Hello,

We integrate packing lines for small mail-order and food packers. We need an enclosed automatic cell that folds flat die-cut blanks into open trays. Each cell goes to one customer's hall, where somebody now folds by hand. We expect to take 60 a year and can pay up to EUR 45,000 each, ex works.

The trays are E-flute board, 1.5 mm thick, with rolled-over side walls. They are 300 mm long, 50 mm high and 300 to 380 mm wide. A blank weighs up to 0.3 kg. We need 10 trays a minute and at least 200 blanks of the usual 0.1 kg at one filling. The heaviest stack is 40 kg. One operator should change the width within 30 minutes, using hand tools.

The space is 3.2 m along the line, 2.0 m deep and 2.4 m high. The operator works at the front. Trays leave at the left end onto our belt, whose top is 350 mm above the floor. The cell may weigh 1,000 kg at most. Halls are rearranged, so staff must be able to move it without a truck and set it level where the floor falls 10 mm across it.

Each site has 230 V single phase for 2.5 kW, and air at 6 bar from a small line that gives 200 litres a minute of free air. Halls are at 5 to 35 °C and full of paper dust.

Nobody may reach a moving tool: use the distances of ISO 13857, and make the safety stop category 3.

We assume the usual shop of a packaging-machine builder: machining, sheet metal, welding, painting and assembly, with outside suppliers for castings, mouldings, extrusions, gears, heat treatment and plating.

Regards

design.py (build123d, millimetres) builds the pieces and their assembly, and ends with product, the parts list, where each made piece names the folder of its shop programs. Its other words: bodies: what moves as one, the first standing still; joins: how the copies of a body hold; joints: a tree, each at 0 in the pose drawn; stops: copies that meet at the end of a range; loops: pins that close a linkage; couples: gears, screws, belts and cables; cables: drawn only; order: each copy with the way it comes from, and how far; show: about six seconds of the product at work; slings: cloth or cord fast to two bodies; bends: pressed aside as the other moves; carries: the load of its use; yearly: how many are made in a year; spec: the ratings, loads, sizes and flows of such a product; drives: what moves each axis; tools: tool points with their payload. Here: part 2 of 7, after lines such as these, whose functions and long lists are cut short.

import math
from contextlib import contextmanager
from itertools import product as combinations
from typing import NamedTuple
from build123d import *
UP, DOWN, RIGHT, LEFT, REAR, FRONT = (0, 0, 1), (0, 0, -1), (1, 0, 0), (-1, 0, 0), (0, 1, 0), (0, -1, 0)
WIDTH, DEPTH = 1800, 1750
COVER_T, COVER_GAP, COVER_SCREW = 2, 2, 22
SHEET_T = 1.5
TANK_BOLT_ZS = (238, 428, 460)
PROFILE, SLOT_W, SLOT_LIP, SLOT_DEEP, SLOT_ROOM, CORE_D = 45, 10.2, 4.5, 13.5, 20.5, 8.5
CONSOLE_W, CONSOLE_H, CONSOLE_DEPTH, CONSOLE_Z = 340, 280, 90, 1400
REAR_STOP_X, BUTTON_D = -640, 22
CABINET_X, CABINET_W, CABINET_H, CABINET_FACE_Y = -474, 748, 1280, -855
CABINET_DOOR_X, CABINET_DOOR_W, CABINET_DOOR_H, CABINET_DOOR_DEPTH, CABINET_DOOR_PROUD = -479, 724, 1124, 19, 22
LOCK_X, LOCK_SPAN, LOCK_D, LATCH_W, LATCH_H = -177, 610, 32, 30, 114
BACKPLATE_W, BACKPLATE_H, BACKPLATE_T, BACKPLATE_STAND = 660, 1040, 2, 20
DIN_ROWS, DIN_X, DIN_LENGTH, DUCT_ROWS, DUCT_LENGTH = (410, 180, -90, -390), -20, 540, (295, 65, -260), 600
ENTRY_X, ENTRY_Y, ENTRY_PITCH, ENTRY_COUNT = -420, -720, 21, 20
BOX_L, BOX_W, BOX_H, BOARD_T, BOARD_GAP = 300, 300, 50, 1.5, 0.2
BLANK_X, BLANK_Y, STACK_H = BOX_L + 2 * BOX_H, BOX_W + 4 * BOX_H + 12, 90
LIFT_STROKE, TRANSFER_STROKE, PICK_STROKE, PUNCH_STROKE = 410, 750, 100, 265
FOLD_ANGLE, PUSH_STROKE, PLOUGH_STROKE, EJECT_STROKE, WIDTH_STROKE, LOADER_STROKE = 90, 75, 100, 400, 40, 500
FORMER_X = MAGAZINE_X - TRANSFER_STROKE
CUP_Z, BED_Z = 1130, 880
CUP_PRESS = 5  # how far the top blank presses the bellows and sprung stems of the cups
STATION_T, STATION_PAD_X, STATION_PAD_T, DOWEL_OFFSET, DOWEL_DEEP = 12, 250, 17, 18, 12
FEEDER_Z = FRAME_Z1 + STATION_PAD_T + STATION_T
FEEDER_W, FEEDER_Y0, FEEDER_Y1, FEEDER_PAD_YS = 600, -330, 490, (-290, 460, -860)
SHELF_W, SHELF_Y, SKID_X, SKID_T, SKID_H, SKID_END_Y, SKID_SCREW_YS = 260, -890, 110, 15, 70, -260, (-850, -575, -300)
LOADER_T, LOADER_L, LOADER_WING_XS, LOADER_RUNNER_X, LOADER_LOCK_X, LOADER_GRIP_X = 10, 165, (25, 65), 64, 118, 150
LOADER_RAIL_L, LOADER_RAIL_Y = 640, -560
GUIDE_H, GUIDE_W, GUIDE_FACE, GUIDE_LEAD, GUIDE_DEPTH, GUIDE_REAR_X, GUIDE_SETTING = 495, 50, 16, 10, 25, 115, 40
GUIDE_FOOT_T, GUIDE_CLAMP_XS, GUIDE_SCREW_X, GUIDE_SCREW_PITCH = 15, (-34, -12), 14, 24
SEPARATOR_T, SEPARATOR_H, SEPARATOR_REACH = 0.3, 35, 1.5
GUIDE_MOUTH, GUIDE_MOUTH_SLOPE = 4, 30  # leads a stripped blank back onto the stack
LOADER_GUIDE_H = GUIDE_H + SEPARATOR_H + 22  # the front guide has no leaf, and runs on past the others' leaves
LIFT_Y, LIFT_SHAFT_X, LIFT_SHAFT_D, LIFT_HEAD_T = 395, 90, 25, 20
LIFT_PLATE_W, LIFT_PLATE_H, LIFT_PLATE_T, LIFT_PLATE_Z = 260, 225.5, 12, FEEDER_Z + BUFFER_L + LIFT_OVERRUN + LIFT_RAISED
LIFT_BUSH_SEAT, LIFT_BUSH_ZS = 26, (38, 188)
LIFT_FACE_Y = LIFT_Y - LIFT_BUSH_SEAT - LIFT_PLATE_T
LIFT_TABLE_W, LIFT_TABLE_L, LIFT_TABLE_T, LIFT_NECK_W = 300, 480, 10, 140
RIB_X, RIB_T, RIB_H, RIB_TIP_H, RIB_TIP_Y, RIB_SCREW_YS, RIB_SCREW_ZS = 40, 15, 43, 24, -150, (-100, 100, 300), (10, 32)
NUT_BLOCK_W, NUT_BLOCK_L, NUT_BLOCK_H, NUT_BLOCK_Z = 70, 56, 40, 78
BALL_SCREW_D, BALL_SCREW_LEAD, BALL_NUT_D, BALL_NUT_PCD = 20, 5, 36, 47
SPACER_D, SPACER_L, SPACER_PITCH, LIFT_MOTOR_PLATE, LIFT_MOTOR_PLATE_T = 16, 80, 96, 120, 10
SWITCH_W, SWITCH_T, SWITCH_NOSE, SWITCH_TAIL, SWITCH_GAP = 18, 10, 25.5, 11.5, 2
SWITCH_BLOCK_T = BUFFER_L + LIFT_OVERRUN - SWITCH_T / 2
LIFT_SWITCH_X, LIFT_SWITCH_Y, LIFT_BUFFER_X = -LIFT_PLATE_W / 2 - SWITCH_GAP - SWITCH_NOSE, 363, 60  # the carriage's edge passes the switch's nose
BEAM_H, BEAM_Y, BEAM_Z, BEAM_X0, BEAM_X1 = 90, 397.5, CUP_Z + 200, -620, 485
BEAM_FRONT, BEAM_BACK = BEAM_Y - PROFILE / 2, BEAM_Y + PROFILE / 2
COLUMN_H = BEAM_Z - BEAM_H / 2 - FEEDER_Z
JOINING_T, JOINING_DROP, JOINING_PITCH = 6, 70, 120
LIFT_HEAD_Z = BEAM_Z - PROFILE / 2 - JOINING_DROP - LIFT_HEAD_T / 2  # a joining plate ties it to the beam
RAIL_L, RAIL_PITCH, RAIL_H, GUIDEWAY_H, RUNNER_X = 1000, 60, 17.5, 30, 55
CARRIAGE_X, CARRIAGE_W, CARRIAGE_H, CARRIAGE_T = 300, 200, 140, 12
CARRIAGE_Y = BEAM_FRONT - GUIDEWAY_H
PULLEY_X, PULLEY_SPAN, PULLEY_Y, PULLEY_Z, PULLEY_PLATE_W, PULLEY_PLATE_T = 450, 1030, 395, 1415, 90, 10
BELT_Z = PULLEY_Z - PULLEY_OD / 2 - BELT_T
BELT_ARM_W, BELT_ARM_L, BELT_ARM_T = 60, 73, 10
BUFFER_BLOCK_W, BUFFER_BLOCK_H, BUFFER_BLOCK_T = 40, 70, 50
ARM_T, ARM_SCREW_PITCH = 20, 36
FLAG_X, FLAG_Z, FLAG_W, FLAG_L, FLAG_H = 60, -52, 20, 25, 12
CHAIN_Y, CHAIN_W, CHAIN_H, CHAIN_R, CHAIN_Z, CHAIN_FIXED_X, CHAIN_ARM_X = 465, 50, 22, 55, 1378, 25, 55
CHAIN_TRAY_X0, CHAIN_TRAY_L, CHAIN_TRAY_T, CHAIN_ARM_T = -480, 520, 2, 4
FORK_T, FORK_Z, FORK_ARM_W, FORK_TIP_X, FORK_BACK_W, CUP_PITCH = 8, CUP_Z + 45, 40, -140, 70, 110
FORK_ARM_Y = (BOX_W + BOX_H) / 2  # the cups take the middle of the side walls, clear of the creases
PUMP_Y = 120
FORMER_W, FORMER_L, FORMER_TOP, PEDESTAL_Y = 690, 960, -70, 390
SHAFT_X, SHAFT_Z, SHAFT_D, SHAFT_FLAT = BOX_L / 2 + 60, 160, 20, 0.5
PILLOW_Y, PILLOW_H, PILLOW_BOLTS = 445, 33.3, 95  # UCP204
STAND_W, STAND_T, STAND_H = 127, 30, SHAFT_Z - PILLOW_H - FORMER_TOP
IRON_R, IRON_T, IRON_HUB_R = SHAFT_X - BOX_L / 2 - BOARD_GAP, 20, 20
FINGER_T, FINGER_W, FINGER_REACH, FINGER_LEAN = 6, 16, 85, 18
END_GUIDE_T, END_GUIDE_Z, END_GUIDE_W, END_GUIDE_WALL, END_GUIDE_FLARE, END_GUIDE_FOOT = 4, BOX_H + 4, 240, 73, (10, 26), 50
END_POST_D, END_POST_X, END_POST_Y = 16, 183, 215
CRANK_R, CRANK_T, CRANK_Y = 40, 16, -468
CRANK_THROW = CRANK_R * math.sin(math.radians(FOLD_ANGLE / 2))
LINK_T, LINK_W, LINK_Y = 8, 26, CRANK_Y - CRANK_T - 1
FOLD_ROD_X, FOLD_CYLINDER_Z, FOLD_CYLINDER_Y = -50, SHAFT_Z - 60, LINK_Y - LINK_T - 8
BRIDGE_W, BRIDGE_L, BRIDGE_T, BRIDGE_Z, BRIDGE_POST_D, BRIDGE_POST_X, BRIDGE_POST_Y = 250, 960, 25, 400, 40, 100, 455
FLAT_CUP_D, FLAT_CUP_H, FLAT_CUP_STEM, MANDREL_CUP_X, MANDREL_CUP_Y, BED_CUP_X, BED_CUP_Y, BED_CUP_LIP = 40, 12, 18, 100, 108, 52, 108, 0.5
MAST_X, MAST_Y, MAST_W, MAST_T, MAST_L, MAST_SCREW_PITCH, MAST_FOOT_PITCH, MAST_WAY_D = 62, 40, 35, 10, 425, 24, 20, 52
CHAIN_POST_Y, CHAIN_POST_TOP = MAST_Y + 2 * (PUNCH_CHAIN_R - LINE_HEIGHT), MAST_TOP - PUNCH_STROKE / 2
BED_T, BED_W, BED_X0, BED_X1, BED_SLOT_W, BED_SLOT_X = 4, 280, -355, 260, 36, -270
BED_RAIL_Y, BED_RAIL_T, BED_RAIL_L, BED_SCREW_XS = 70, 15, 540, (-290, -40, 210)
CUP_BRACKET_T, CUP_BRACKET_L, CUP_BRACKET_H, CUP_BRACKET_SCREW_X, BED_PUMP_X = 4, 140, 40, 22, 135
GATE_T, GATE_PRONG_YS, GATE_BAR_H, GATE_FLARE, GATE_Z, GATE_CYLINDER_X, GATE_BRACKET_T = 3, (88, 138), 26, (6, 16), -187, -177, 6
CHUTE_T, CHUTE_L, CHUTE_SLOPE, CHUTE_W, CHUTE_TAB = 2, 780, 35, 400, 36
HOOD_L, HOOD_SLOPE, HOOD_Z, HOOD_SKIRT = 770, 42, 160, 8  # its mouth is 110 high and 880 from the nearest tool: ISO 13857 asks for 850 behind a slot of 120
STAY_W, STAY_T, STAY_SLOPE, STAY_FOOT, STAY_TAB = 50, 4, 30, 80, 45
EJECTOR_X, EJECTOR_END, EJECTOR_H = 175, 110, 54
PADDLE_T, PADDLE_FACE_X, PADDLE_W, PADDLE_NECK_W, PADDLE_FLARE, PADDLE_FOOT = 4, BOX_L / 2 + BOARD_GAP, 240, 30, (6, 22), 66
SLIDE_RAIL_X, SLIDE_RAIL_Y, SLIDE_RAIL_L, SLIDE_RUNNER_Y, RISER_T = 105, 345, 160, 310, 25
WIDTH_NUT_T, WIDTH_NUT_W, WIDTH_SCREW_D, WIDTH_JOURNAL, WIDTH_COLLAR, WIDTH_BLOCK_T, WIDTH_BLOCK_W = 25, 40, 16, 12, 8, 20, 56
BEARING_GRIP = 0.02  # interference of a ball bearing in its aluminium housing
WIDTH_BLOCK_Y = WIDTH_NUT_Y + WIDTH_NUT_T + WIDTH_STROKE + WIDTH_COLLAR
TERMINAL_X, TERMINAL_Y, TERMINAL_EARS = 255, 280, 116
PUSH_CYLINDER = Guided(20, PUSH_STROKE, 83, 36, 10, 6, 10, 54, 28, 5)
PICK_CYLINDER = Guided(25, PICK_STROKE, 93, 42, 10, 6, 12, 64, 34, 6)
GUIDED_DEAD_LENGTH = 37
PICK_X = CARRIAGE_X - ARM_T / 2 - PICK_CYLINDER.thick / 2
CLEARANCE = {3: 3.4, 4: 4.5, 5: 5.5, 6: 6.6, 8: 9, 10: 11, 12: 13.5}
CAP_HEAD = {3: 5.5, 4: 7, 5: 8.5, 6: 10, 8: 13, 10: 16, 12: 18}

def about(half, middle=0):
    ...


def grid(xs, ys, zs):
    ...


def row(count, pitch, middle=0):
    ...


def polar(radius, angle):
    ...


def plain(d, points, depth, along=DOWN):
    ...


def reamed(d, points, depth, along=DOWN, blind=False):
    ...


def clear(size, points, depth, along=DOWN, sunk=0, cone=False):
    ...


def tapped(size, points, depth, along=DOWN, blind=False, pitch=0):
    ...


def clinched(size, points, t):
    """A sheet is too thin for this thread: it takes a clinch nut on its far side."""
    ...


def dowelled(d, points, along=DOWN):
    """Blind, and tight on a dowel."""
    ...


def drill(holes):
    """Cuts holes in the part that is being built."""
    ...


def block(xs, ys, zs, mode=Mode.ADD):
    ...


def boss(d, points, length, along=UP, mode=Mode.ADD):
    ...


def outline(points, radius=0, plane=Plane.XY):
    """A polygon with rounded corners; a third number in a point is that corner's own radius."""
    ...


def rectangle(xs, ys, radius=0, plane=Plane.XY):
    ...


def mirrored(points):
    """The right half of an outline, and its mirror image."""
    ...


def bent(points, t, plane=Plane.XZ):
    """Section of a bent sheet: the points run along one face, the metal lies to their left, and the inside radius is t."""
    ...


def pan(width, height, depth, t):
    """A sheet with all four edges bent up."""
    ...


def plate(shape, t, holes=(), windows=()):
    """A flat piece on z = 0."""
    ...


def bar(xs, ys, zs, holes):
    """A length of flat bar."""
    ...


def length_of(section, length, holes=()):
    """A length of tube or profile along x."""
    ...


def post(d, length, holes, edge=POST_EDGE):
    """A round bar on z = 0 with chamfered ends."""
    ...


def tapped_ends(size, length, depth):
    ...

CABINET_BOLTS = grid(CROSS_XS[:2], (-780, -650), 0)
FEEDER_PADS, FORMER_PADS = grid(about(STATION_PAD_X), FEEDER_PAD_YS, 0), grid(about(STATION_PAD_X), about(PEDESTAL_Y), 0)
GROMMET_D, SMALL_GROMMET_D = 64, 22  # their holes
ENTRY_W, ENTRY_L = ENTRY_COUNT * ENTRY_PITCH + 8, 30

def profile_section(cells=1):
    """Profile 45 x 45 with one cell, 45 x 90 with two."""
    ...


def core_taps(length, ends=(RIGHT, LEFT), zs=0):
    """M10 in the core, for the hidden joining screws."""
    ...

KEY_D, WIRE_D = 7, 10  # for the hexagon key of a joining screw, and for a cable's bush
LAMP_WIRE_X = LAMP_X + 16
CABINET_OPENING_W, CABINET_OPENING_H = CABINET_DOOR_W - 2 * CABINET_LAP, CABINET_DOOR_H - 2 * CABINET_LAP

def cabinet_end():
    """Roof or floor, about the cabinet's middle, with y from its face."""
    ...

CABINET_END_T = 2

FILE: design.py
LAMP_ENTRY = (LAMP_WIRE_X - CABINET_X, 100)
CABINET_FLOOR_HOLES = clear(8, [(x - CABINET_X, y - CABINET_FACE_Y, CABINET_END_T) for x, y, _ in CABINET_BOLTS], CABINET_END_T)


def make_cabinet_roof():
    return plate(cabinet_end(), CABINET_END_T, plain(SMALL_GROMMET_D, [(*LAMP_ENTRY, CABINET_END_T)], CABINET_END_T))


def make_cabinet_floor():
    entry = rectangle(about(ENTRY_W / 2, ENTRY_X - CABINET_X), about(ENTRY_L / 2, ENTRY_Y - CABINET_FACE_Y), 1)
    return plate(cabinet_end(), CABINET_END_T, CABINET_FLOOR_HOLES, [entry])


def make_cabinet_front():
    opening = rectangle(about(CABINET_OPENING_W / 2, CABINET_DOOR_X - CABINET_X), about(CABINET_OPENING_H / 2), 5)
    return plate(rectangle(about(CABINET_W / 2), about(CABINET_H / 2)), SHEET_T, windows=[opening])


LOCK_BARREL_D = 22


def make_cabinet_door():
    """x runs across, y down, z into the cabinet."""
    with BuildPart() as part:
        pan(CABINET_DOOR_W, CABINET_DOOR_H, CABINET_DOOR_DEPTH, SHEET_T)
        drill(plain(LOCK_BARREL_D + 0.3, grid(LOCK_X - CABINET_DOOR_X, [*about(LOCK_SPAN / 2), 0], SHEET_T), SHEET_T))
    return part.part


PUNCH_DRIVE_X, LIFT_CONTROL_X, SERVO_DRIVE_X, DRIVE_EARS = 70, 160, 250, 160
BACKPLATE_BOLTS = clear(8, grid(about(BACKPLATE_W / 2 - 20), about(BACKPLATE_H / 2 - 20), BACKPLATE_T), BACKPLATE_T)
DIN_SCREW_XS, DUCT_SCREW_XS = about(DIN_LENGTH / 2 - 12), about(DUCT_LENGTH / 2 - 30)
SHORT_DIN_X, SHORT_DIN_LENGTH = -170, 240
BACKPLATE_NUTS = clinched(4, (
    grid([DIN_X + x for x in DIN_SCREW_XS], [DIN_ROWS[0], DIN_ROWS[1], DIN_ROWS[3]], BACKPLATE_T)
    + grid(about(SHORT_DIN_LENGTH / 2 - 12, SHORT_DIN_X), DIN_ROWS[2], BACKPLATE_T)
    + grid(DUCT_SCREW_XS, DUCT_ROWS, BACKPLATE_T)
    + grid((PUNCH_DRIVE_X, LIFT_CONTROL_X, SERVO_DRIVE_X), about(DRIVE_EARS / 2, DIN_ROWS[2]), BACKPLATE_T)), BACKPLATE_T)


def make_backplate():
    return plate(rectangle(about(BACKPLATE_W / 2), about(BACKPLATE_H / 2), 5), BACKPLATE_T, BACKPLATE_BOLTS + BACKPLATE_NUTS)


CONSOLE_BOLTS = clear(6, grid(0, about(100), SHEET_T), SHEET_T)
CONSOLE_INNER_W, CONSOLE_INNER_H = CONSOLE_W - 2 * SHEET_T, CONSOLE_H - 2 * SHEET_T
CONSOLE_PANEL_HOLES = clear(5, grid(about(CONSOLE_INNER_W / 2 - COVER_SCREW), about(CONSOLE_INNER_H / 2 - COVER_SCREW), COVER_T), COVER_T)
SCREEN_W, SCREEN_H, SCREEN_Y, BUTTON_XS, BUTTON_Y = 192, 138, 40, row(4, 60), -80  # cut-out of a 7 inch panel


def make_console_case():
    with BuildPart() as part:
        pan(CONSOLE_W, CONSOLE_H, CONSOLE_DEPTH, SHEET_T)
        drill(CONSOLE_BOLTS + plain(WIRE_D + 0.5, [(0, 0, SHEET_T)], SHEET_T))
    return part.part


def make_console_panel():
    screen = rectangle(about(SCREEN_W / 2), about(SCREEN_H / 2, SCREEN_Y), 1)
    holes = CONSOLE_PANEL_HOLES + plain(BUTTON_D + 0.3, grid(BUTTON_XS, BUTTON_Y, COVER_T), COVER_T)
    return plate(rectangle(about(CONSOLE_W / 2), about(CONSOLE_H / 2), 3), COVER_T, holes, [screen])


# ================================================================ hole patterns of bought units
RUNNER_SCREWS = grid(about(18), about(16), 0)  # block of a size 20 rail
LIFT_BUSH_SCREWS = grid(about(27), about(25), 0)  # SC25UU
TERMINAL_SCREWS = grid(0, about(TERMINAL_EARS / 2), 0)
EYE_PITCH, JUNCTION_PITCH, PUMP_PITCH = 25, 108, 56


def bolt_circle(diameter, z, middle=(0, 0)):
    """Four holes on the diagonals."""
    return [(middle[0] + x, middle[1] + y, z) for x, y in [polar(diameter / 2, angle) for angle in (45, 135, 225, 315)]]


def shifted(points, xs, ys, z):
    """A hole pattern, repeated about each x and y."""
    return [(x + a, y + b, z) for x, y, _ in grid(xs, ys, 0) for a, b, _ in points]


def locating_holes(y):
    """A station drops on a round pin and a diamond pin; the holes have a lead-in from below."""
    return [h._replace(cone=11) for h in plain(8.1, grid(about(STATION_PAD_X, DOWEL_OFFSET), y, 0), STATION_T, UP)]


def slots(points, length, width, rotation=0):
    with BuildSketch() as sketch:
        with Locations(*[p[:2] for p in points]):
            SlotCenterToCenter(length, width, rotation)
    return sketch.sketch


def body_length(unit):
    return unit.stroke + GUIDED_DEAD_LENGTH


def mount_offsets(unit):
    """How far the two pairs of mounting holes lie behind the face of the tool plate."""
    return unit.plate + unit.gap + 16, unit.plate + unit.gap + body_length(unit) - 13


def tool_screws(unit):
    return grid(about(unit.hole_pitch / 2), about(unit.thick / 2 - 9), 0)


# ================================================================ feeder
GUIDE_PLACES = ([Rot(Z=turn) * Pos(X=BLANK_X / 2 + BOARD_GAP) for turn in (0, 180)]
                + [Pos(x, BLANK_Y / 2 + BOARD_GAP) * Rot(Z=90) for x in about(GUIDE_REAR_X)])  # x points away from the stack
GUIDE_CLAMPS, GUIDE_SCREWS = grid(GUIDE_CLAMP_XS, 0, GUIDE_FOOT_T), grid(GUIDE_SCREW_X, about(GUIDE_SCREW_PITCH / 2), 0)
GUIDE_SECTION = [(y, x) for x, y in mirrored([(GUIDE_FACE / 2, 0), (GUIDE_W / 2, GUIDE_LEAD), (GUIDE_W / 2, GUIDE_DEPTH)])][::-1]  # the face at x = 0 guides the stack, and the bevels lead it in
GUIDE_EYE = ((GUIDE_LEAD + GUIDE_DEPTH) / 2, -GUIDE_W / 2, CUP_Z - PICK_STROKE + CUP_PRESS - FEEDER_Z)  # stops the lift with the top blank above the cups' lowest point
GUIDE_FOOT_HOLES = clear(8, GUIDE_SCREWS, GUIDE_FOOT_T, UP, sunk=8.5)
SEPARATOR_HOLES = clear(4, grid(GUIDE_SCREW_X + 4, about(GUIDE_SCREW_PITCH / 2), SEPARATOR_T), SEPARATOR_T)
GUIDE_HOLES = (tapped(8, shifted(GUIDE_SCREWS, 0, 0, GUIDE_FOOT_T), 22, UP, blind=True)
               + tapped(4, [(*h.at[:2], GUIDE_H) for h in SEPARATOR_HOLES], 10, blind=True)
               + tapped(3, grid(*GUIDE_EYE[:2], about(EYE_PITCH / 2, GUIDE_EYE[2])), 8, REAR, blind=True))
JUNCTION_X, JUNCTION_Y = -150, 465

FEEDER_BOLTS = clear(10, shifted(FEEDER_PADS, 0, 0, STATION_T), STATION_T)
SKID_BOLTS = clear(6, grid(about(SKID_X), SKID_SCREW_YS, 0), STATION_T, UP)
LOADER_RAIL_SCREW_XS = row(LOADER_RAIL_L // RAIL_PITCH + 1, RAIL_PITCH)
LIFT_SHAFT_BOLTS = clear(10, grid(about(LIFT_SHAFT_X), LIFT_Y, 0), STATION_T, UP)
COLUMN_BOLTS = clear(10, grid([x for middle in about(STATION_PAD_X) for x in about(PROFILE / 2, middle)], BEAM_Y, 0), STATION_T, UP)
SPACER_BOLTS = clear(6, grid(about(SPACER_PITCH / 2), about(SPACER_PITCH / 2, LIFT_Y), STATION_T), STATION_T)
FEEDER_PLATE_HOLES = (FEEDER_BOLTS + LIFT_SHAFT_BOLTS + COLUMN_BOLTS + SPACER_BOLTS + SKID_BOLTS + locating_holes(FEEDER_PAD_YS[0])
                      + tapped(12, grid(about(FEEDER_W / 2 - 25), about(220, 40), STATION_T), STATION_T)  # for lifting eyes
                      + tapped(5, grid(0, [LOADER_RAIL_Y + y for y in LOADER_RAIL_SCREW_XS], STATION_T), STATION_T)
                      + plain(40.4, [(0, LIFT_Y, STATION_T)], STATION_T) + tapped(5, bolt_circle(50, STATION_T, (0, LIFT_Y)), STATION_T)  # FK15
                      + tapped(8, [(*tuple((place * Pos(*p)).position)[:2], STATION_T) for place in GUIDE_PLACES for p in GUIDE_CLAMPS], STATION_T)
                      + tapped(6, grid((LIFT_SWITCH_X, *about(LIFT_BUFFER_X)), LIFT_SWITCH_Y, STATION_T), STATION_T)
                      + tapped(4, grid(about(JUNCTION_PITCH / 2, JUNCTION_X), JUNCTION_Y, STATION_T), STATION_T))


def make_feeder_plate():
    """Its tongue reaches to the doors, as a shelf for loading."""
    half, shelf, foot = FEEDER_W / 2, SHELF_W / 2, 2 * FEEDER_PAD_YS[2] - SHELF_Y
    shape = outline(mirrored([(half - 20, SHELF_Y), (half - 20, foot), (shelf, foot), (shelf, FEEDER_Y0), (half, FEEDER_Y0), (half, FEEDER_Y1)]), 15)
    windows = [rectangle(about(150), about(200), 30)] + [rectangle(about(35, x), (foot, FEEDER_Y0), 20) for x in about(SKID_X / 2)]
    return plate(shape, STATION_T, FEEDER_PLATE_HOLES, windows)


def make_magazine_guide():
    with BuildPart() as part:
        extrude(outline(GUIDE_SECTION, plane=Plane.XY.offset(GUIDE_FOOT_T)), GUIDE_H - GUIDE_FOOT_T)
        mouth = [(0, GUIDE_H), (GUIDE_MOUTH, GUIDE_H), (0, GUIDE_H - GUIDE_MOUTH / math.tan(math.radians(GUIDE_MOUTH_SLOPE)))]
        extrude(outline(mouth, plane=Plane.XZ), GUIDE_W / 2, both=True, mode=Mode.SUBTRACT)
        drill(GUIDE_HOLES)
    return part.part


LOADER_GUIDE_HOLES = tapped(8, GUIDE_SCREWS, 22, UP, blind=True)


def make_loader_guide():
    """Backs the blank while the rear leaves strip it."""
    return plate(outline(GUIDE_SECTION), LOADER_GUIDE_H - GUIDEWAY_H - LOADER_T, LOADER_GUIDE_HOLES)


def make_guide_foot():
    """Reaches in under the lift table; the slot lets the guide out for a larger blank."""
    inner, outer = GUIDE_CLAMP_XS[0] - GUIDE_SETTING, GUIDE_CLAMP_XS[1]
    slot = slots([((inner + outer) / 2, 0)], outer - inner, CLEARANCE[8])
    return plate(rectangle((inner - 12, GUIDE_DEPTH), about(GUIDE_W / 2)), GUIDE_FOOT_T, GUIDE_FOOT_HOLES, [slot])


LOADER_Y = -BLANK_Y / 2 - BOARD_GAP
LOADER_STOP_YS = (LOADER_Y - LOADER_WING_XS[0] + CAP_HEAD[6] / 2, LOADER_Y - LOADER_WING_XS[1] - LOADER_STROKE - CAP_HEAD[6] / 2)
SKID_HOLES = (tapped(6, grid(SKID_SCREW_YS, 0, 0), 16, UP, blind=True)
              + tapped(6, grid(LOADER_STOP_YS, SKID_T / 2, GUIDEWAY_H + LOADER_T / 2), SKID_T, FRONT))
LOADER_GUIDE_BOLTS = clear(8, GUIDE_SCREWS, LOADER_T, UP)
LOADER_RUNNER_BOLTS = clear(5, shifted(RUNNER_SCREWS, LOADER_RUNNER_X, 0, LOADER_T), LOADER_T)
LOADER_HOLES = LOADER_GUIDE_BOLTS + LOADER_RUNNER_BOLTS + tapped(6, [(LOADER_LOCK_X, 0, LOADER_T)], LOADER_T) + tapped(8, [(LOADER_GRIP_X, 0, LOADER_T)], LOADER_T)


def make_skid():
    """The stack is piled on two of these at the doors; they stand 2 above the lowered lift table."""
    return bar((SHELF_Y, SKID_END_Y), about(SKID_T / 2), (0, SKID_H), SKID_HOLES)


def make_loader():
    """Carries the front guide, which pushes the stack in from the skids; x points away from the stack, and the wings meet the stop screws."""
    (near, far), neck, wing = LOADER_WING_XS, GUIDE_W / 2, SKID_X - SKID_T / 2 - 1
    half = [(0, neck), (near, neck, 10), (near, wing), (far, wing), (far, neck, 20), (LOADER_L, neck, 12)]
    return plate(outline(half + [(p[0], -p[1], *p[2:]) for p in reversed(half)]), LOADER_T, LOADER_HOLES)


LIFT_SHAFT_L = LIFT_HEAD_Z - FEEDER_Z
LIFT_SHAFT_HOLES = tapped_ends(10, LIFT_SHAFT_L, 22)
SPACER_HOLES = tapped_ends(6, SPACER_L, 15)
LIFT_HEAD_HOLES = (clear(10, grid(about(LIFT_SHAFT_X), 0, LIFT_HEAD_T), LIFT_HEAD_T) + plain(27, [(0, 0, LIFT_HEAD_T)], LIFT_HEAD_T)
                   + reamed(32 - BEARING_GRIP, [(0, 0, LIFT_HEAD_T)], 9)  # bearing 6002
                   + tapped(6, grid((LIFT_SWITCH_X, *about(LIFT_BUFFER_X)), LIFT_SWITCH_Y - LIFT_Y, LIFT_HEAD_T), LIFT_HEAD_T)
                   + tapped(6, grid(about(PROFILE / 2), BEAM_BACK - LIFT_Y, LIFT_HEAD_T / 2), 13, FRONT, blind=True))
GEARMOTOR_PCD, GEARMOTOR_PILOT = 74, 40
LIFT_MOTOR_SCREWS = clear(6, [(*polar(GEARMOTOR_PCD / 2, angle), LIFT_MOTOR_PLATE_T) for angle in (0, 90, 180, 270)], LIFT_MOTOR_PLATE_T)
LIFT_MOTOR_PLATE_BOLTS = clear(6, grid(about(SPACER_PITCH / 2), about(SPACER_PITCH / 2), 0), LIFT_MOTOR_PLATE_T, UP)
LIFT_MOTOR_PLATE_HOLES = LIFT_MOTOR_SCREWS + LIFT_MOTOR_PLATE_BOLTS + reamed(GEARMOTOR_PILOT, [(0, 0, LIFT_MOTOR_PLATE_T)], LIFT_MOTOR_PLATE_T)
LIFT_BUSH_BOLTS = clear(8, shifted(LIFT_BUSH_SCREWS, about(LIFT_SHAFT_X), LIFT_BUSH_ZS, LIFT_PLATE_T), LIFT_PLATE_T)
NUT_BLOCK_SCREW_X, NUT_BLOCK_SCREW_Z = 26, 28
NUT_BLOCK_BOLTS = clear(8, grid(about(NUT_BLOCK_SCREW_X), NUT_BLOCK_Z + NUT_BLOCK_SCREW_Z, LIFT_PLATE_T), LIFT_PLATE_T)
RIB_BOLTS = clear(8, grid(about(RIB_X), RIB_SCREW_ZS, 0), LIFT_PLATE_T, UP)
LIFT_CARRIAGE_HOLES = LIFT_BUSH_BOLTS + NUT_BLOCK_BOLTS + RIB_BOLTS
NUT_BLOCK_HOLES = (reamed(BALL_NUT_D, [(0, 0, NUT_BLOCK_H)], NUT_BLOCK_H) + tapped(6, bolt_circle(BALL_NUT_PCD, 0), 14, UP, blind=True)
                   + tapped(8, grid(about(NUT_BLOCK_SCREW_X), -LIFT_BUSH_SEAT, NUT_BLOCK_SCREW_Z), 16, REAR, blind=True))
LIFT_RIB_HOLES = (tapped(8, grid(LIFT_FACE_Y, RIB_SCREW_ZS, RIB_T / 2), 20, LEFT, blind=True)
                  + tapped(6, grid(RIB_SCREW_YS, RIB_H, RIB_T / 2), 13, FRONT, blind=True))
LIFT_TABLE_HOLES = clear(6, grid(about(RIB_X), RIB_SCREW_YS, LIFT_TABLE_T), LIFT_TABLE_T, cone=True)


def make_lift_shaft():
    return post(LIFT_SHAFT_D, LIFT_SHAFT_L, LIFT_SHAFT_HOLES)


def make_motor_spacer():
    return post(SPACER_D, SPACER_L, SPACER_HOLES)


def make_lift_head():
    return plate(rectangle((LIFT_SWITCH_X - 15, LIFT_SHAFT_X + 25), (-45, BEAM_BACK - LIFT_Y), 8), LIFT_HEAD_T, LIFT_HEAD_HOLES)


SWITCH_BLOCK_HOLES = clear(6, [(0, 0, SWITCH_BLOCK_T)], SWITCH_BLOCK_T)


def make_switch_block():
    """Brings the middle of an end switch level with the end of the lift's stroke."""
    return bar((-SWITCH_TAIL, SWITCH_NOSE - 5), about(SWITCH_W / 2), (0, SWITCH_BLOCK_T), SWITCH_BLOCK_HOLES)


def make_lift_motor_plate():
    return plate(rectangle(about(LIFT_MOTOR_PLATE / 2), about(LIFT_MOTOR_PLATE / 2), 10), LIFT_MOTOR_PLATE_T, LIFT_MOTOR_PLATE_HOLES)


def make_lift_carriage():
    return plate(rectangle(about(LIFT_PLATE_W / 2), (0, LIFT_PLATE_H), 1), LIFT_PLATE_T, LIFT_CARRIAGE_HOLES)


def make_nut_block():
    return bar(about(NUT_BLOCK_W / 2), (-LIFT_BUSH_SEAT, NUT_BLOCK_L - LIFT_BUSH_SEAT), (0, NUT_BLOCK_H), NUT_BLOCK_HOLES)


def make_lift_rib():
    shape = outline([(LIFT_FACE_Y, 0), (LIFT_FACE_Y, RIB_H), (RIB_TIP_Y, RIB_H), (RIB_TIP_Y, RIB_H - RIB_TIP_H, 5), (RIB_SCREW_YS[1], 0)])
    return plate(shape, RIB_T, LIFT_RIB_HOLES)


def make_lift_table():
    w, l, neck = LIFT_TABLE_W / 2, LIFT_TABLE_L / 2, LIFT_NECK_W / 2
    return plate(outline(mirrored([(w, -l), (w, l), (neck, l), (neck, LIFT_FACE_Y, 3)]), 15), LIFT_TABLE_T, LIFT_TABLE_HOLES)


COLUMN_HOLES = core_taps(COLUMN_H, [RIGHT], about(PROFILE / 2))
RAIL_SCREW_XS = row(RAIL_L // RAIL_PITCH + 1, RAIL_PITCH)
NUT_BAR_W, NUT_BAR_T = 18, 5
NUT_BAR_HOLES = tapped(5, grid(RAIL_SCREW_XS, 0, NUT_BAR_T), NUT_BAR_T)
JOINING_PLATE_HOLES = clear(6, grid(about(JOINING_PITCH / 2), 0, JOINING_T) + grid(about(PROFILE / 2), -JOINING_DROP, JOINING_T), JOINING_T)
PULLEY_PLATE_BOLTS = clear(6, grid(about(20), about(PROFILE / 2, BEAM_Z - PULLEY_Z), PULLEY_PLATE_T), PULLEY_PLATE_T)
REDUCER_PCD, REDUCER_PILOT = 70, 60
REDUCER_BOLTS = clear(6, bolt_circle(REDUCER_PCD, 0), PULLEY_PLATE_T, UP)
SERVO_PLATE_HOLES = PULLEY_PLATE_BOLTS + REDUCER_BOLTS + reamed(REDUCER_PILOT, [(0, 0, PULLEY_PLATE_T)], PULLEY_PLATE_T)
IDLER_PLATE_HOLES = PULLEY_PLATE_BOLTS + plain(10.2, [(0, 0, PULLEY_PLATE_T)], PULLEY_PLATE_T)
BUFFER_BLOCK_BOLTS = clear(6, grid(about(BUFFER_BLOCK_W / 4), about(PROFILE / 2), BUFFER_BLOCK_T), BUFFER_BLOCK_T, sunk=BUFFER_BLOCK_T - 20)
DAMPER_SEAT = (-BUFFER_BLOCK_W / 2, 0, GUIDEWAY_H + CARRIAGE_T / 2)  # in line with the carriage plate
BUFFER_BLOCK_HOLES = BUFFER_BLOCK_BOLTS + tapped(14, [DAMPER_SEAT], BUFFER_BLOCK_W, RIGHT, pitch=1.5)
RUNNER_BOLTS = clear(5, shifted(RUNNER_SCREWS, about(RUNNER_X), about(PROFILE / 2), CARRIAGE_T), CARRIAGE_T, sunk=5.5)
ARM_BOLTS = clear(8, grid(0, row(3, ARM_SCREW_PITCH), 0), CARRIAGE_T, UP)
BELT_ARM_Y = BELT_Z - BELT_ARM_T / 2 - BEAM_Z
BELT_ARM_BOLTS = clear(5, grid(about(20), BELT_ARM_Y, CARRIAGE_T), CARRIAGE_T)
FLAG_BOLTS = clear(4, grid(about(5, FLAG_X), FLAG_Z, CARRIAGE_T), CARRIAGE_T)
CHAIN_ARM_W, CHAIN_ARM_SCREW_Z = 50, 58
CARRIAGE_HOLES = (RUNNER_BOLTS + ARM_BOLTS + BELT_ARM_BOLTS + FLAG_BOLTS
                  + tapped(5, grid(about(15, CHAIN_ARM_X), CHAIN_ARM_SCREW_Z, CARRIAGE_T), CARRIAGE_T))
CLAMP_SCREWS = grid(about(20), about(17), 0)
BELT_ARM_HOLES = (tapped(5, grid(about(20), 0, BELT_ARM_T / 2), 12, REAR, blind=True)
                  + tapped(5, shifted(CLAMP_SCREWS, 0, PULLEY_Y - CARRIAGE_Y, BELT_ARM_T), BELT_ARM_T))
FLAG_HOLES = tapped(4, grid(about(5), 0, FLAG_H / 2), 10, REAR, blind=True)
ARM_ROOT_Y, PICK_TERMINAL_Y = CARRIAGE_Y - CARRIAGE_T, 190
PICK_FACE_Z = FORK_Z + 2 * FORK_T
ARM_HOLES = (tapped(8, grid(ARM_ROOT_Y, row(3, ARM_SCREW_PITCH), ARM_T / 2), 20, LEFT, blind=True)
             + tapped(6, grid(about(PICK_CYLINDER.hole_pitch / 2), [PICK_FACE_Z + z - BEAM_Z for z in mount_offsets(PICK_CYLINDER)], ARM_T), ARM_T)
             + tapped(5, grid(about(TERMINAL_EARS / 2, PICK_TERMINAL_Y), 0, ARM_T), ARM_T))
FORK_BOLTS = clear(6, [(PICK_X + y, x, 0) for x, y, _ in tool_screws(PICK_CYLINDER)], FORK_T, UP)
FORK_HOLES = FORK_BOLTS + tapped(4, grid(PICK_X - 15, [y for middle in about(PUMP_Y) for y in about(PUMP_PITCH / 2, middle)], FORK_T), FORK_T)
CUP_POINTS = grid(row(3, CUP_PITCH), about(FORK_ARM_Y), 0)
FORK_ARM_SCREW_XS = about(20, PICK_X)
FORK_ARM_BOLTS = clear(6, grid(FORK_ARM_SCREW_XS, about(FORK_ARM_Y), FORK_T), FORK_T)
FORK_ARM_HOLES = tapped(6, grid(FORK_ARM_SCREW_XS, 0, FORK_T), FORK_T)

def make_column():
    return length_of(profile_section(2), COLUMN_H, COLUMN_HOLES)


def make_beam():
    return length_of(profile_section(2), BEAM_X1 - BEAM_X0)


def make_nut_bar():
    return bar(about(RAIL_L / 2), about(NUT_BAR_W / 2), (0, NUT_BAR_T), NUT_BAR_HOLES)


def make_joining_plate():
    shape = outline(mirrored([(BEAM_H / 2 - 5, -JOINING_DROP - 20), (JOINING_PITCH / 2 + 20, -15), (JOINING_PITCH / 2 + 20, 20)]), 5)
    return plate(shape, JOINING_T, JOINING_PLATE_HOLES)


def pulley_plate(top, holes):
    return plate(rectangle(about(PULLEY_PLATE_W / 2), (BEAM_Z - BEAM_H / 2 + 5 - PULLEY_Z, top), 8), PULLEY_PLATE_T, holes)


def make_servo_plate():
    return pulley_plate(PULLEY_PLATE_W / 2, SERVO_PLATE_HOLES)


def make_idler_plate():
    return plate(outline(mirrored([(35, BEAM_Z - BEAM_H / 2 + 5 - PULLEY_Z), (35, -40), (18, 22)]), 8), PULLEY_PLATE_T, IDLER_PLATE_HOLES)


def make_buffer_block():
    return bar(about(BUFFER_BLOCK_W / 2), about(BUFFER_BLOCK_H / 2), (0, BUFFER_BLOCK_T), BUFFER_BLOCK_HOLES)


def make_carriage():
    return plate(rectangle(about(CARRIAGE_W / 2), about(CARRIAGE_H / 2), 8), CARRIAGE_T, CARRIAGE_HOLES)


def make_belt_arm():
    return bar(about(BELT_ARM_W / 2), (0, BELT_ARM_L), (0, BELT_ARM_T), BELT_ARM_HOLES)


def make_switch_flag():
    return bar(about(FLAG_W / 2), (0, FLAG_L), (0, FLAG_H), FLAG_HOLES)


def make_pick_arm():
    """x runs toward the carriage, y up from the beam's middle."""
    low = PICK_FACE_Z + 20 - BEAM_Z
    shape = outline([(ARM_ROOT_Y, -50), (ARM_ROOT_Y, 50), (120, 50, 30), (-32, 10, 8), (-32, low, 8), (32, low, 8), (90, -50, 30)])
    return plate(shape, ARM_T, ARM_HOLES)


def make_cup_fork():
    """The cross bar; its slots let the arms out with the width of the box."""
    ways = slots(grid(FORK_ARM_SCREW_XS, about(FORK_ARM_Y + WIDTH_STROKE / 2), 0), WIDTH_STROKE, CLEARANCE[6], 90)
    return plate(rectangle(about(FORK_BACK_W / 2, PICK_X), about(FORK_ARM_Y + WIDTH_STROKE + 15), 10), FORK_T, FORK_HOLES, [ways])


def make_fork_arm():
    """Passes beside the mandrel; the cups slide along it."""
    ways = slots(grid(row(3, CUP_PITCH), 0, 0), 30, 10.5)
    return plate(rectangle((FORK_TIP_X, PICK_X + FORK_BACK_W / 2), about(FORK_ARM_W / 2), 10), FORK_T, FORK_ARM_HOLES, [ways])


CHAIN_TRAY_BOLTS = clear(6, grid((40, CHAIN_TRAY_L - 40), CHAIN_TRAY_T, BEAM_Z + PROFILE / 2 - CHAIN_Z + CHAIN_TRAY_T), CHAIN_TRAY_T, FRONT)
CHAIN_SCREW_YS = about(CHAIN_W / 2 + 5)
CHAIN_TRAY_HOLES = clinched(4, grid(CHAIN_FIXED_X - CHAIN_TRAY_X0 - 10, [CHAIN_Y - BEAM_BACK + y for y in CHAIN_SCREW_YS], CHAIN_TRAY_T), CHAIN_TRAY_T)
CHAIN_ARM_RISE = CHAIN_Z + 2 * CHAIN_R - BEAM_Z - CHAIN_ARM_SCREW_Z
CHAIN_ARM_BOLTS = clear(5, grid(about(15), 0, -CHAIN_ARM_RISE + CHAIN_ARM_T), CHAIN_ARM_T, REAR)
CHAIN_ARM_HOLES = tapped(4, grid(10, [CHAIN_Y - ARM_ROOT_Y + CHAIN_ARM_T + y for y in CHAIN_SCREW_YS], CHAIN_ARM_T), CHAIN_ARM_T)


def make_chain_tray():
    with BuildPart() as part:
        extrude(bent([(CHAIN_TRAY_T, -38), (CHAIN_TRAY_T, 0), (92, 0), (92, 20)], CHAIN_TRAY_T, Plane.YZ), CHAIN_TRAY_L)
        drill(CHAIN_TRAY_BOLTS + CHAIN_TRAY_HOLES)
    return part.part


def make_chain_arm():
    with BuildPart() as part:
        section = bent([(CHAIN_ARM_T, -CHAIN_ARM_RISE - 8), (CHAIN_ARM_T, 0), (CHAIN_Y - ARM_ROOT_Y + 45, 0)], CHAIN_ARM_T, Plane.YZ)
        extrude(section, CHAIN_ARM_W / 2, both=True)
        drill(CHAIN_ARM_BOLTS + CHAIN_ARM_HOLES)
    return part.part


# ================================================================ former
def both_sides(points):
    """Points of the rear half, and the same turned to the front."""
    return points + [(-x, -y, z) for x, y, z in points]


EJECTOR_SCREWS = grid((EJECTOR_X - EJECT_STROKE - EJECTOR_END + 10, EJECTOR_X + EJECTOR_END - 10), about(18), 0)
RISER_BOLT_YS, STAND_BOLT_X, WIDTH_BLOCK_BOLT_X = about(50), 40, 18
FORMER_BOLTS = clear(10, shifted(FORMER_PADS, 0, 0, STATION_T), STATION_T)
STAND_POINTS, STAND_DOWELS, PILLOW_DOWELS = grid(about(SHAFT_X), about(PILLOW_Y), 0), grid(about(20), 0, 0), both_sides([(57, 9, 0)])
STAND_BOLTS = clear(10, shifted(grid(about(STAND_BOLT_X), 0, 0), about(SHAFT_X), about(PILLOW_Y), 0), STATION_T, UP)
BRIDGE_POST_POINTS = grid(about(BRIDGE_POST_X), about(BRIDGE_POST_Y), 0)
BRIDGE_POST_BOLTS = clear(12, BRIDGE_POST_POINTS, STATION_T, UP)
POST_DOWEL_X = 13  # the dowels at both ends of two opposite posts are in line, and set the bridge over the die
POST_DOWELS = [(x + POST_DOWEL_X, y, 0) for x, y, _ in BRIDGE_POST_POINTS[::3]]
GATE_BRACKET_X = GATE_CYLINDER_X - PUSH_CYLINDER.thick / 2
GATE_BRACKET_BOLTS = clear(6, grid((32, 57), about(28), GATE_BRACKET_T), GATE_BRACKET_T)
RISER_BOLTS = clear(8, grid(about(SLIDE_RAIL_X), [SLIDE_RAIL_Y + y for y in RISER_BOLT_YS], 0), STATION_T, UP)
WIDTH_BLOCK_BOLTS = clear(8, grid(about(WIDTH_BLOCK_BOLT_X), WIDTH_BLOCK_Y + WIDTH_BLOCK_T / 2, 0), STATION_T, UP)
BED_RAIL_BOLTS = clear(6, grid(BED_SCREW_XS, about(BED_RAIL_Y), 0), STATION_T, UP)
END_POST_BOLTS = clear(6, grid(about(END_POST_X), about(END_POST_Y), 0), STATION_T, UP)
FORMER_PLATE_HOLES = (FORMER_BOLTS + STAND_BOLTS + BRIDGE_POST_BOLTS + BED_RAIL_BOLTS + END_POST_BOLTS + locating_holes(-PEDESTAL_Y)
                      + reamed(8.02, shifted(STAND_DOWELS, about(SHAFT_X), about(PILLOW_Y), STATION_T) + shifted(POST_DOWELS, 0, 0, STATION_T), STATION_T)
                      + tapped(12, grid(about(FORMER_W / 2 - 25), about(350), STATION_T), STATION_T)  # for lifting eyes
                      + tapped(6, [(GATE_BRACKET_X - h.at[0], h.at[1], STATION_T) for h in GATE_BRACKET_BOLTS], STATION_T)
                      + clear(8, both_sides([h.at for h in RISER_BOLTS + WIDTH_BLOCK_BOLTS]), STATION_T, UP)
                      + tapped(5, shifted(EJECTOR_SCREWS, 0, 0, STATION_T) + both_sides(shifted(TERMINAL_SCREWS, TERMINAL_X, TERMINAL_Y, STATION_T)), STATION_T))


def make_former_plate():
    windows = [rectangle(about(300), about(54, y), 25) for y in about(138)]  # for the gate, hoses and cables
    return plate(rectangle(about(FORMER_W / 2), about(FORMER_L / 2), 15), STATION_T, FORMER_PLATE_HOLES, windows)


BED_RAIL_H, BED_RAIL_X = -FORMER_TOP - BED_T, BED_SCREW_XS[1]
EXIT_EYE_X, BED_RAIL_FACE = -250, BED_RAIL_Y + BED_RAIL_T / 2
BED_CUPS, BED_CUP_Z, BED_SCREW_Z = grid(about(BED_CUP_X), about(BED_CUP_Y), 0), BED_CUP_LIP - FLAT_CUP_H, -40
BED_RAIL_HOLES = (tapped(4, grid([x - BED_RAIL_X for x in BED_SCREW_XS], 0, BED_RAIL_H), 11, blind=True)
                  + tapped(6, grid([x - BED_RAIL_X for x in BED_SCREW_XS], 0, 0), 16, UP, blind=True)
                  + tapped(3, grid(about(EYE_PITCH / 2, EXIT_EYE_X - BED_RAIL_X), BED_RAIL_T / 2, BED_RAIL_H - 22), BED_RAIL_T, FRONT)
                  + tapped(5, grid(about(CUP_BRACKET_SCREW_X, -BED_RAIL_X), BED_RAIL_T / 2, BED_SCREW_Z - FORMER_TOP), BED_RAIL_T, FRONT)
                  + tapped(4, grid(about(PUMP_PITCH / 2, BED_PUMP_X - BED_RAIL_X), BED_RAIL_T / 2, BED_SCREW_Z - FORMER_TOP), BED_RAIL_T, FRONT))
BED_SCREWS = clear(4, grid(BED_SCREW_XS, about(BED_RAIL_Y), BED_T), BED_T, cone=True)
CHUTE_SCREWS = clear(4, grid(BED_X0 + CHUTE_TAB - 12, row(3, 110), BED_T), BED_T, cone=True)
BED_HOLES = (BED_SCREWS + CHUTE_SCREWS + plain(20, [(EXIT_EYE_X, BED_RAIL_FACE + 10, BED_T)], BED_T)
             + plain(FLAT_CUP_D + 4, shifted(BED_CUPS, 0, 0, BED_T), BED_T))
CHUTE_HOLES = clinched(4, [(*h.at[:2], CHUTE_T) for h in CHUTE_SCREWS], CHUTE_T)
CUP_BRACKET_BOLTS = clear(5, grid(about(CUP_BRACKET_SCREW_X), CUP_BRACKET_T, BED_CUP_Z - BED_SCREW_Z), CUP_BRACKET_T, FRONT)
CUP_BRACKET_HOLES = CUP_BRACKET_BOLTS + plain(10.5, grid(about(BED_CUP_X), BED_CUP_Y - BED_RAIL_FACE, CUP_BRACKET_T), CUP_BRACKET_T)


def make_bed_rail():
    return bar(about(BED_RAIL_L / 2), about(BED_RAIL_T / 2), (0, BED_RAIL_H), BED_RAIL_HOLES)


def make_bed():
    """The anvil under the punch: slotted for the paddle, notched for the gate, with four cups that hold the box down as the mandrel leaves it."""
    near, far, notch = 1 - BOX_L / 2, -13 - BOX_L / 2, GATE_PRONG_YS[0] - 3
    half = [(BED_SLOT_X, BED_SLOT_W / 2, 8), (BED_X1, BED_SLOT_W / 2), (BED_X1, BED_W / 2),
            (near, BED_W / 2), (near, notch, 2), (far, notch, 2), (far, BED_W / 2), (BED_X0, BED_W / 2)]
    return plate(outline(half + [(p[0], -p[1], *p[2:]) for p in reversed(half)], 5), BED_T, BED_HOLES)


def make_cup_bracket():
    """Two cups sit on its face at z = 0; its face at y = 0 lies on a bed rail."""
    with BuildPart() as part:
        extrude(bent([(0, CUP_BRACKET_H), (0, 0), (BED_CUP_Y - BED_RAIL_FACE + 15, 0)], CUP_BRACKET_T, Plane.YZ), CUP_BRACKET_L / 2, both=True)
        drill(CUP_BRACKET_HOLES)
    return part.part


def make_chute():
    """Slopes down from its tab under the bed, and is the floor of the hood."""
    run, drop = polar(CHUTE_L, CHUTE_SLOPE)
    with BuildPart() as part:
        extrude(bent([(BED_X0 - run, -drop), (BED_X0, 0), (BED_X0 + CHUTE_TAB, 0)], CHUTE_T), CHUTE_W / 2, both=True)
        drill(CHUTE_HOLES)
    return part.part


def sloping(angle):
    """The way down and out of the machine, and the way square to that, downward."""
    run, drop = polar(1, angle)
    return Vector(-run, 0, -drop), Vector(drop, 0, -run)


CHUTE_KNEE, WALL_X = Vector(BED_X0, 0, -BED_T - CHUTE_T), -WIDTH / 2 - FORMER_X
HOOD = Plane((WALL_X, 0, HOOD_Z), *sloping(HOOD_SLOPE))
STAY_BEND = Vector(WALL_X, 0, TANK_BOLT_ZS[2] + 30 - BED_Z)
STAY_HOLES = clear(8, grid([z - BED_Z - STAY_BEND.Z for z in TANK_BOLT_ZS[1:]], 0, STAY_T), STAY_T)


def make_outlet_hood():
    """A fixed tunnel over the chute, so that no arm reaches the tools. Its roof lies on z = 0, and x runs down it from the pane."""
    along, down = sloping(CHUTE_SLOPE)
    half, lip, skirt = CHUTE_W / 2 + SHEET_T, 3 * SHEET_T, CHUTE_KNEE + down * HOOD_SKIRT
    edge = HOOD.from_local_coords((0, 0, lip)).X
    heel = HOOD.to_local_coords(skirt + along * ((edge - skirt.X) / along.X))
    toe = heel.Z - (HOOD_L - heel.X) * math.tan(math.radians(HOOD_SLOPE - CHUTE_SLOPE))
    with BuildPart() as part:
        extrude(bent([(-half, heel.Z), (-half, 0), (half, 0), (half, heel.Z)], SHEET_T, Plane.YZ), HOOD_L)
        side = outline([(0, 0), (HOOD_L, 0), (HOOD_L, toe, 5), (heel.X, heel.Z, 5), (0, lip)], plane=Plane.XZ)
        extrude(side, half, both=True, mode=Mode.INTERSECT)
    return part.part


def make_chute_stay():
    """Its foot lies on the left cover, with x upward; its tab is welded under the chute."""
    reach = (STAY_BEND - CHUTE_KNEE).dot(sloping(CHUTE_SLOPE)[1]) / math.sin(math.radians(STAY_SLOPE + CHUTE_SLOPE))
    knee, tab = polar(reach, 90 - STAY_SLOPE), polar(STAY_TAB, 90 + CHUTE_SLOPE)
    with BuildPart() as part:
        extrude(bent([(-STAY_FOOT, 0), (0, 0), knee, (knee[0] + tab[0], knee[1] + tab[1])], STAY_T), STAY_W / 2, both=True)
        drill(STAY_HOLES)
    return part.part


PADDLE_HOLES = clear(5, grid((30, 55), 0, PADDLE_T), PADDLE_T)
PADDLE_FOOT_Z = FORMER_TOP + EJECTOR_H


def make_paddle():
    """Its face at x = 0 holds the near end wall upright, and then pushes the box out; the neck passes through the bed."""
    (out, up), top = PADDLE_FLARE, BOX_H - PADDLE_FOOT_Z
    with BuildPart() as part:
        extrude(bent([(out, top), (0, top - up), (0, 0), (PADDLE_FOOT, 0)], PADDLE_T), PADDLE_W / 2, both=True)
        for side in (-1, 1):
            extrude(rectangle((side * PADDLE_NECK_W / 2, side * PADDLE_W), (-10, 4 - PADDLE_FOOT_Z), 3, Plane.YZ), PADDLE_FOOT, mode=Mode.SUBTRACT)
        drill(PADDLE_HOLES)
    return part.part


GATE_SCREW_X = -GATE_CYLINDER_X - BOX_L / 2 - BOARD_GAP
GATE_HOLES = clear(5, [(GATE_SCREW_X + y, x, GATE_T) for x, y, _ in tool_screws(PUSH_CYLINDER)], GATE_T)
GATE_MOUNT_ZS = [FORMER_TOP - STATION_T - GATE_Z + back for back in mount_offsets(PUSH_CYLINDER)]
GATE_BRACKET_HOLES = GATE_BRACKET_BOLTS + tapped(5, grid(0, about(PUSH_CYLINDER.hole_pitch / 2), GATE_MOUNT_ZS), GATE_BRACKET_T, RIGHT)


def make_gate():
    """Two prongs rise through the bed; their face at x = 0 holds the far end wall upright until the box is locked."""
    (out, up), (inner, outer), top = GATE_FLARE, GATE_PRONG_YS, BOX_H - PUSH_STROKE - GATE_Z
    with BuildPart() as part:
        extrude(bent([(out, top), (0, top - up), (0, 0), (GATE_SCREW_X + 16, 0)], GATE_T), outer, both=True)
        extrude(rectangle(about(inner), (GATE_BAR_H, 2 * top), 8, Plane.YZ), 2 * out, mode=Mode.SUBTRACT)
        drill(GATE_HOLES)
    return part.part


def make_gate_bracket():
    """Its face at z = 0 lies under the former plate, and the cylinder on its face at x = 0."""
    with BuildPart() as part:
        extrude(bent([(0, GATE_MOUNT_ZS[1] + 13), (0, 0), (70, 0)], GATE_BRACKET_T), PUSH_CYLINDER.width / 2, both=True)
        drill(GATE_BRACKET_HOLES)
    return part.part


END_GUIDE_X, END_POST_L = BOX_L / 2 + BOARD_GAP, END_GUIDE_Z - FORMER_TOP
END_POST_HOLES = tapped_ends(6, END_POST_L, 16)
END_GUIDE_SCREWS = clear(6, grid(END_POST_X - END_GUIDE_X, about(END_POST_Y), END_GUIDE_T), END_GUIDE_T)


def make_end_post():
    return post(END_POST_D, END_POST_L, END_POST_HOLES)


def make_end_guide():
    """Its face at x = 0 keeps the end wall upright below the irons; the finished box slides out under it."""
    out, up = END_GUIDE_FLARE
    with BuildPart() as part:
        extrude(bent([(out, END_GUIDE_WALL + up), (0, END_GUIDE_WALL), (0, 0), (END_GUIDE_FOOT, 0)], END_GUIDE_T), END_GUIDE_W / 2, both=True)
        extrude(rectangle((4 * END_GUIDE_T, END_GUIDE_FOOT), about(END_POST_Y + 15), 5), END_GUIDE_T)
        extrude(slots([h.at for h in END_GUIDE_SCREWS], 8, CLEARANCE[6]), END_GUIDE_T, mode=Mode.SUBTRACT)
    return part.part


STAND_HOLES = (tapped(10, grid(about(PILLOW_BOLTS / 2), 0, STAND_H), 22, blind=True) + tapped(10, grid(about(STAND_BOLT_X), 0, 0), 22, UP, blind=True)
               + dowelled(8, STAND_DOWELS, UP) + dowelled(5, shifted(PILLOW_DOWELS, 0, 0, STAND_H))
               + clear(8, [(0, STAND_T / 2, FOLD_CYLINDER_Z - FORMER_TOP)], STAND_T, FRONT))
SHAFT_Y0, SHAFT_Y1 = CRANK_Y - CRANK_T, PILLOW_Y + 20
SHAFT_FLATS = [(SHAFT_Y0, CRANK_Y), *[sorted((side * (BOX_W / 2 - IRON_T), side * (BOX_W / 2 + WIDTH_STROKE))) for side in (-1, 1)]]
SET_SCREW_WAY = (*polar(1, 45), 0)  # toward the shaft's flat
FINGER_SCREWS = [(8, 32), (22, 32)]
IRON_HOLES = (reamed(SHAFT_D, [(0, 0, IRON_T)], IRON_T) + tapped(5, [(x, y, IRON_T) for x, y in FINGER_SCREWS], IRON_T)
              + tapped(8, [(*polar(IRON_HUB_R, 225), IRON_T / 2)], IRON_HUB_R - 8, SET_SCREW_WAY))
FINGER_HOLES = clear(5, [(x, y, FINGER_T) for x, y in FINGER_SCREWS], FINGER_T)
CRANK_HOLES = (reamed(SHAFT_D, [(0, 0, CRANK_T)], CRANK_T) + tapped(8, [(CRANK_R, 0, CRANK_T)], CRANK_T)
               + tapped(8, [(0, -IRON_HUB_R, CRANK_T / 2)], IRON_HUB_R - 8, REAR))
LINK_FAR = (2 * SHAFT_X, 2 * CRANK_THROW)
LINK_DRIVE = (FOLD_ROD_X + SHAFT_X - CRANK_THROW, FOLD_CYLINDER_Z - SHAFT_Z + CRANK_THROW)
LINK_HOLES = reamed(12, [(0, 0, LINK_T), (*LINK_FAR, LINK_T)], LINK_T) + tapped(8, [(*LINK_DRIVE, LINK_T)], LINK_T)
PIVOT_POST_D, PIVOT_POST_L = 22, -LINK_Y + LINK_T - PILLOW_Y - STAND_T / 2
PIVOT_POST_HOLES = tapped(8, [(0, 0, PIVOT_POST_L)], PIVOT_POST_L)


def make_bearing_stand():
    return bar(about(STAND_W / 2), about(STAND_T / 2), (0, STAND_H), STAND_HOLES)


def make_folding_shaft():
    """Along x, with flats on top for the set screws of the crank and the irons."""
    with BuildPart() as part:
        boss(SHAFT_D, [(SHAFT_Y0, 0, 0)], SHAFT_Y1 - SHAFT_Y0, RIGHT)
        for span in SHAFT_FLATS:
            block(span, about(SHAFT_D / 2), (SHAFT_D / 2 - SHAFT_FLAT, SHAFT_D / 2), Mode.SUBTRACT)
    return part.part


def make_folding_iron():
    """x points toward the box; the curved face raises its end wall."""
    with BuildPart() as part:
        with BuildSketch():
            with BuildLine():
                face = CenterArc((0, 0), IRON_R, -15, 115)
                hub = CenterArc((0, 0), IRON_HUB_R, 175, 100)
                Line(face @ 1, hub @ 0)
                Line(hub @ 1, face @ 0)
            make_face()
        extrude(amount=IRON_T)
        fillet(part.edges().filter_by(Axis.Z).filter_by(lambda e: math.hypot(e.center().X, e.center().Y) > IRON_R - 1), 4)
        drill(IRON_HOLES)
    return part.part


def make_ear_finger():
    """Leans away from the box, so that the rising ear passes it."""
    def leaning(x, y):
        return tuple(Vector(x, y).rotate(Axis.Z, FINGER_LEAN))[:2]

    half = FINGER_W / 2
    shape = outline([leaning(-half, 26), (31, 22), (31, 42), leaning(half, 54), (*leaning(half, FINGER_REACH), 7), (*leaning(-half, FINGER_REACH), 7)], 4)
    return plate(shape, FINGER_T, FINGER_HOLES)


def make_crank():
    eye = 12
    lean = math.degrees(math.acos((IRON_HUB_R - eye) / CRANK_R))
    with BuildPart() as part:
        with BuildSketch():
            with BuildLine():
                tip = CenterArc((CRANK_R, 0), eye, -lean, 2 * lean)
                hub = CenterArc((0, 0), IRON_HUB_R, lean, 360 - 2 * lean)
                Line(tip @ 1, hub @ 0)
                Line(hub @ 1, tip @ 0)
            make_face()
        extrude(amount=CRANK_T)
        drill(CRANK_HOLES)
    return part.part


def make_fold_link():
    """Two bars and their cross plate in one: it runs from the crank that points down to the one that points up."""
    half, (far_x, far_y), (drive_x, drive_y) = LINK_W / 2, LINK_FAR, LINK_DRIVE
    left, right = about(20, drive_x)
    shape = outline([(-half, half, 12), (-half, -half, 12), (left, -half), (left, drive_y - 14), (right, drive_y - 14), (right, far_y - half),
                     (far_x + half, far_y - half, 12), (far_x + half, far_y + half, 12), (left, far_y + half), (left, half)], 10)
    return plate(shape, LINK_T, LINK_HOLES)


def make_pivot_post():
    return post(PIVOT_POST_D, PIVOT_POST_L, PIVOT_POST_HOLES)


BRIDGE_POST_L = BRIDGE_Z - FORMER_TOP
BRIDGE_POST_HOLES = tapped_ends(12, BRIDGE_POST_L, 26)
BRIDGE_POST_DOWELS = dowelled(8, [(POST_DOWEL_X, 0, BRIDGE_POST_L)]) + dowelled(8, [(POST_DOWEL_X, 0, 0)], UP)
PUNCH_SCREWS = grid(about(23.25), about(23.25), 0)  # ISO 15552, bore 50
BUSH_PCD, BUSH_D, PUNCH_PILOT = 43, 32, 40  # LMF20L
PUNCH_TERMINAL_X, PUNCH_TERMINAL_Y, BLANK_EYE_Y = -70, 300, 240
BRIDGE_BOLTS = clear(12, shifted(BRIDGE_POST_POINTS, 0, 0, BRIDGE_T), BRIDGE_T)
PUNCH_BOLTS = clear(8, PUNCH_SCREWS, BRIDGE_T, UP)
CHAIN_POST_BOLTS = clear(5, grid(about(MAST_FOOT_PITCH / 2, MAST_X), CHAIN_POST_Y - MAST_T / 2, 0), BRIDGE_T, UP)
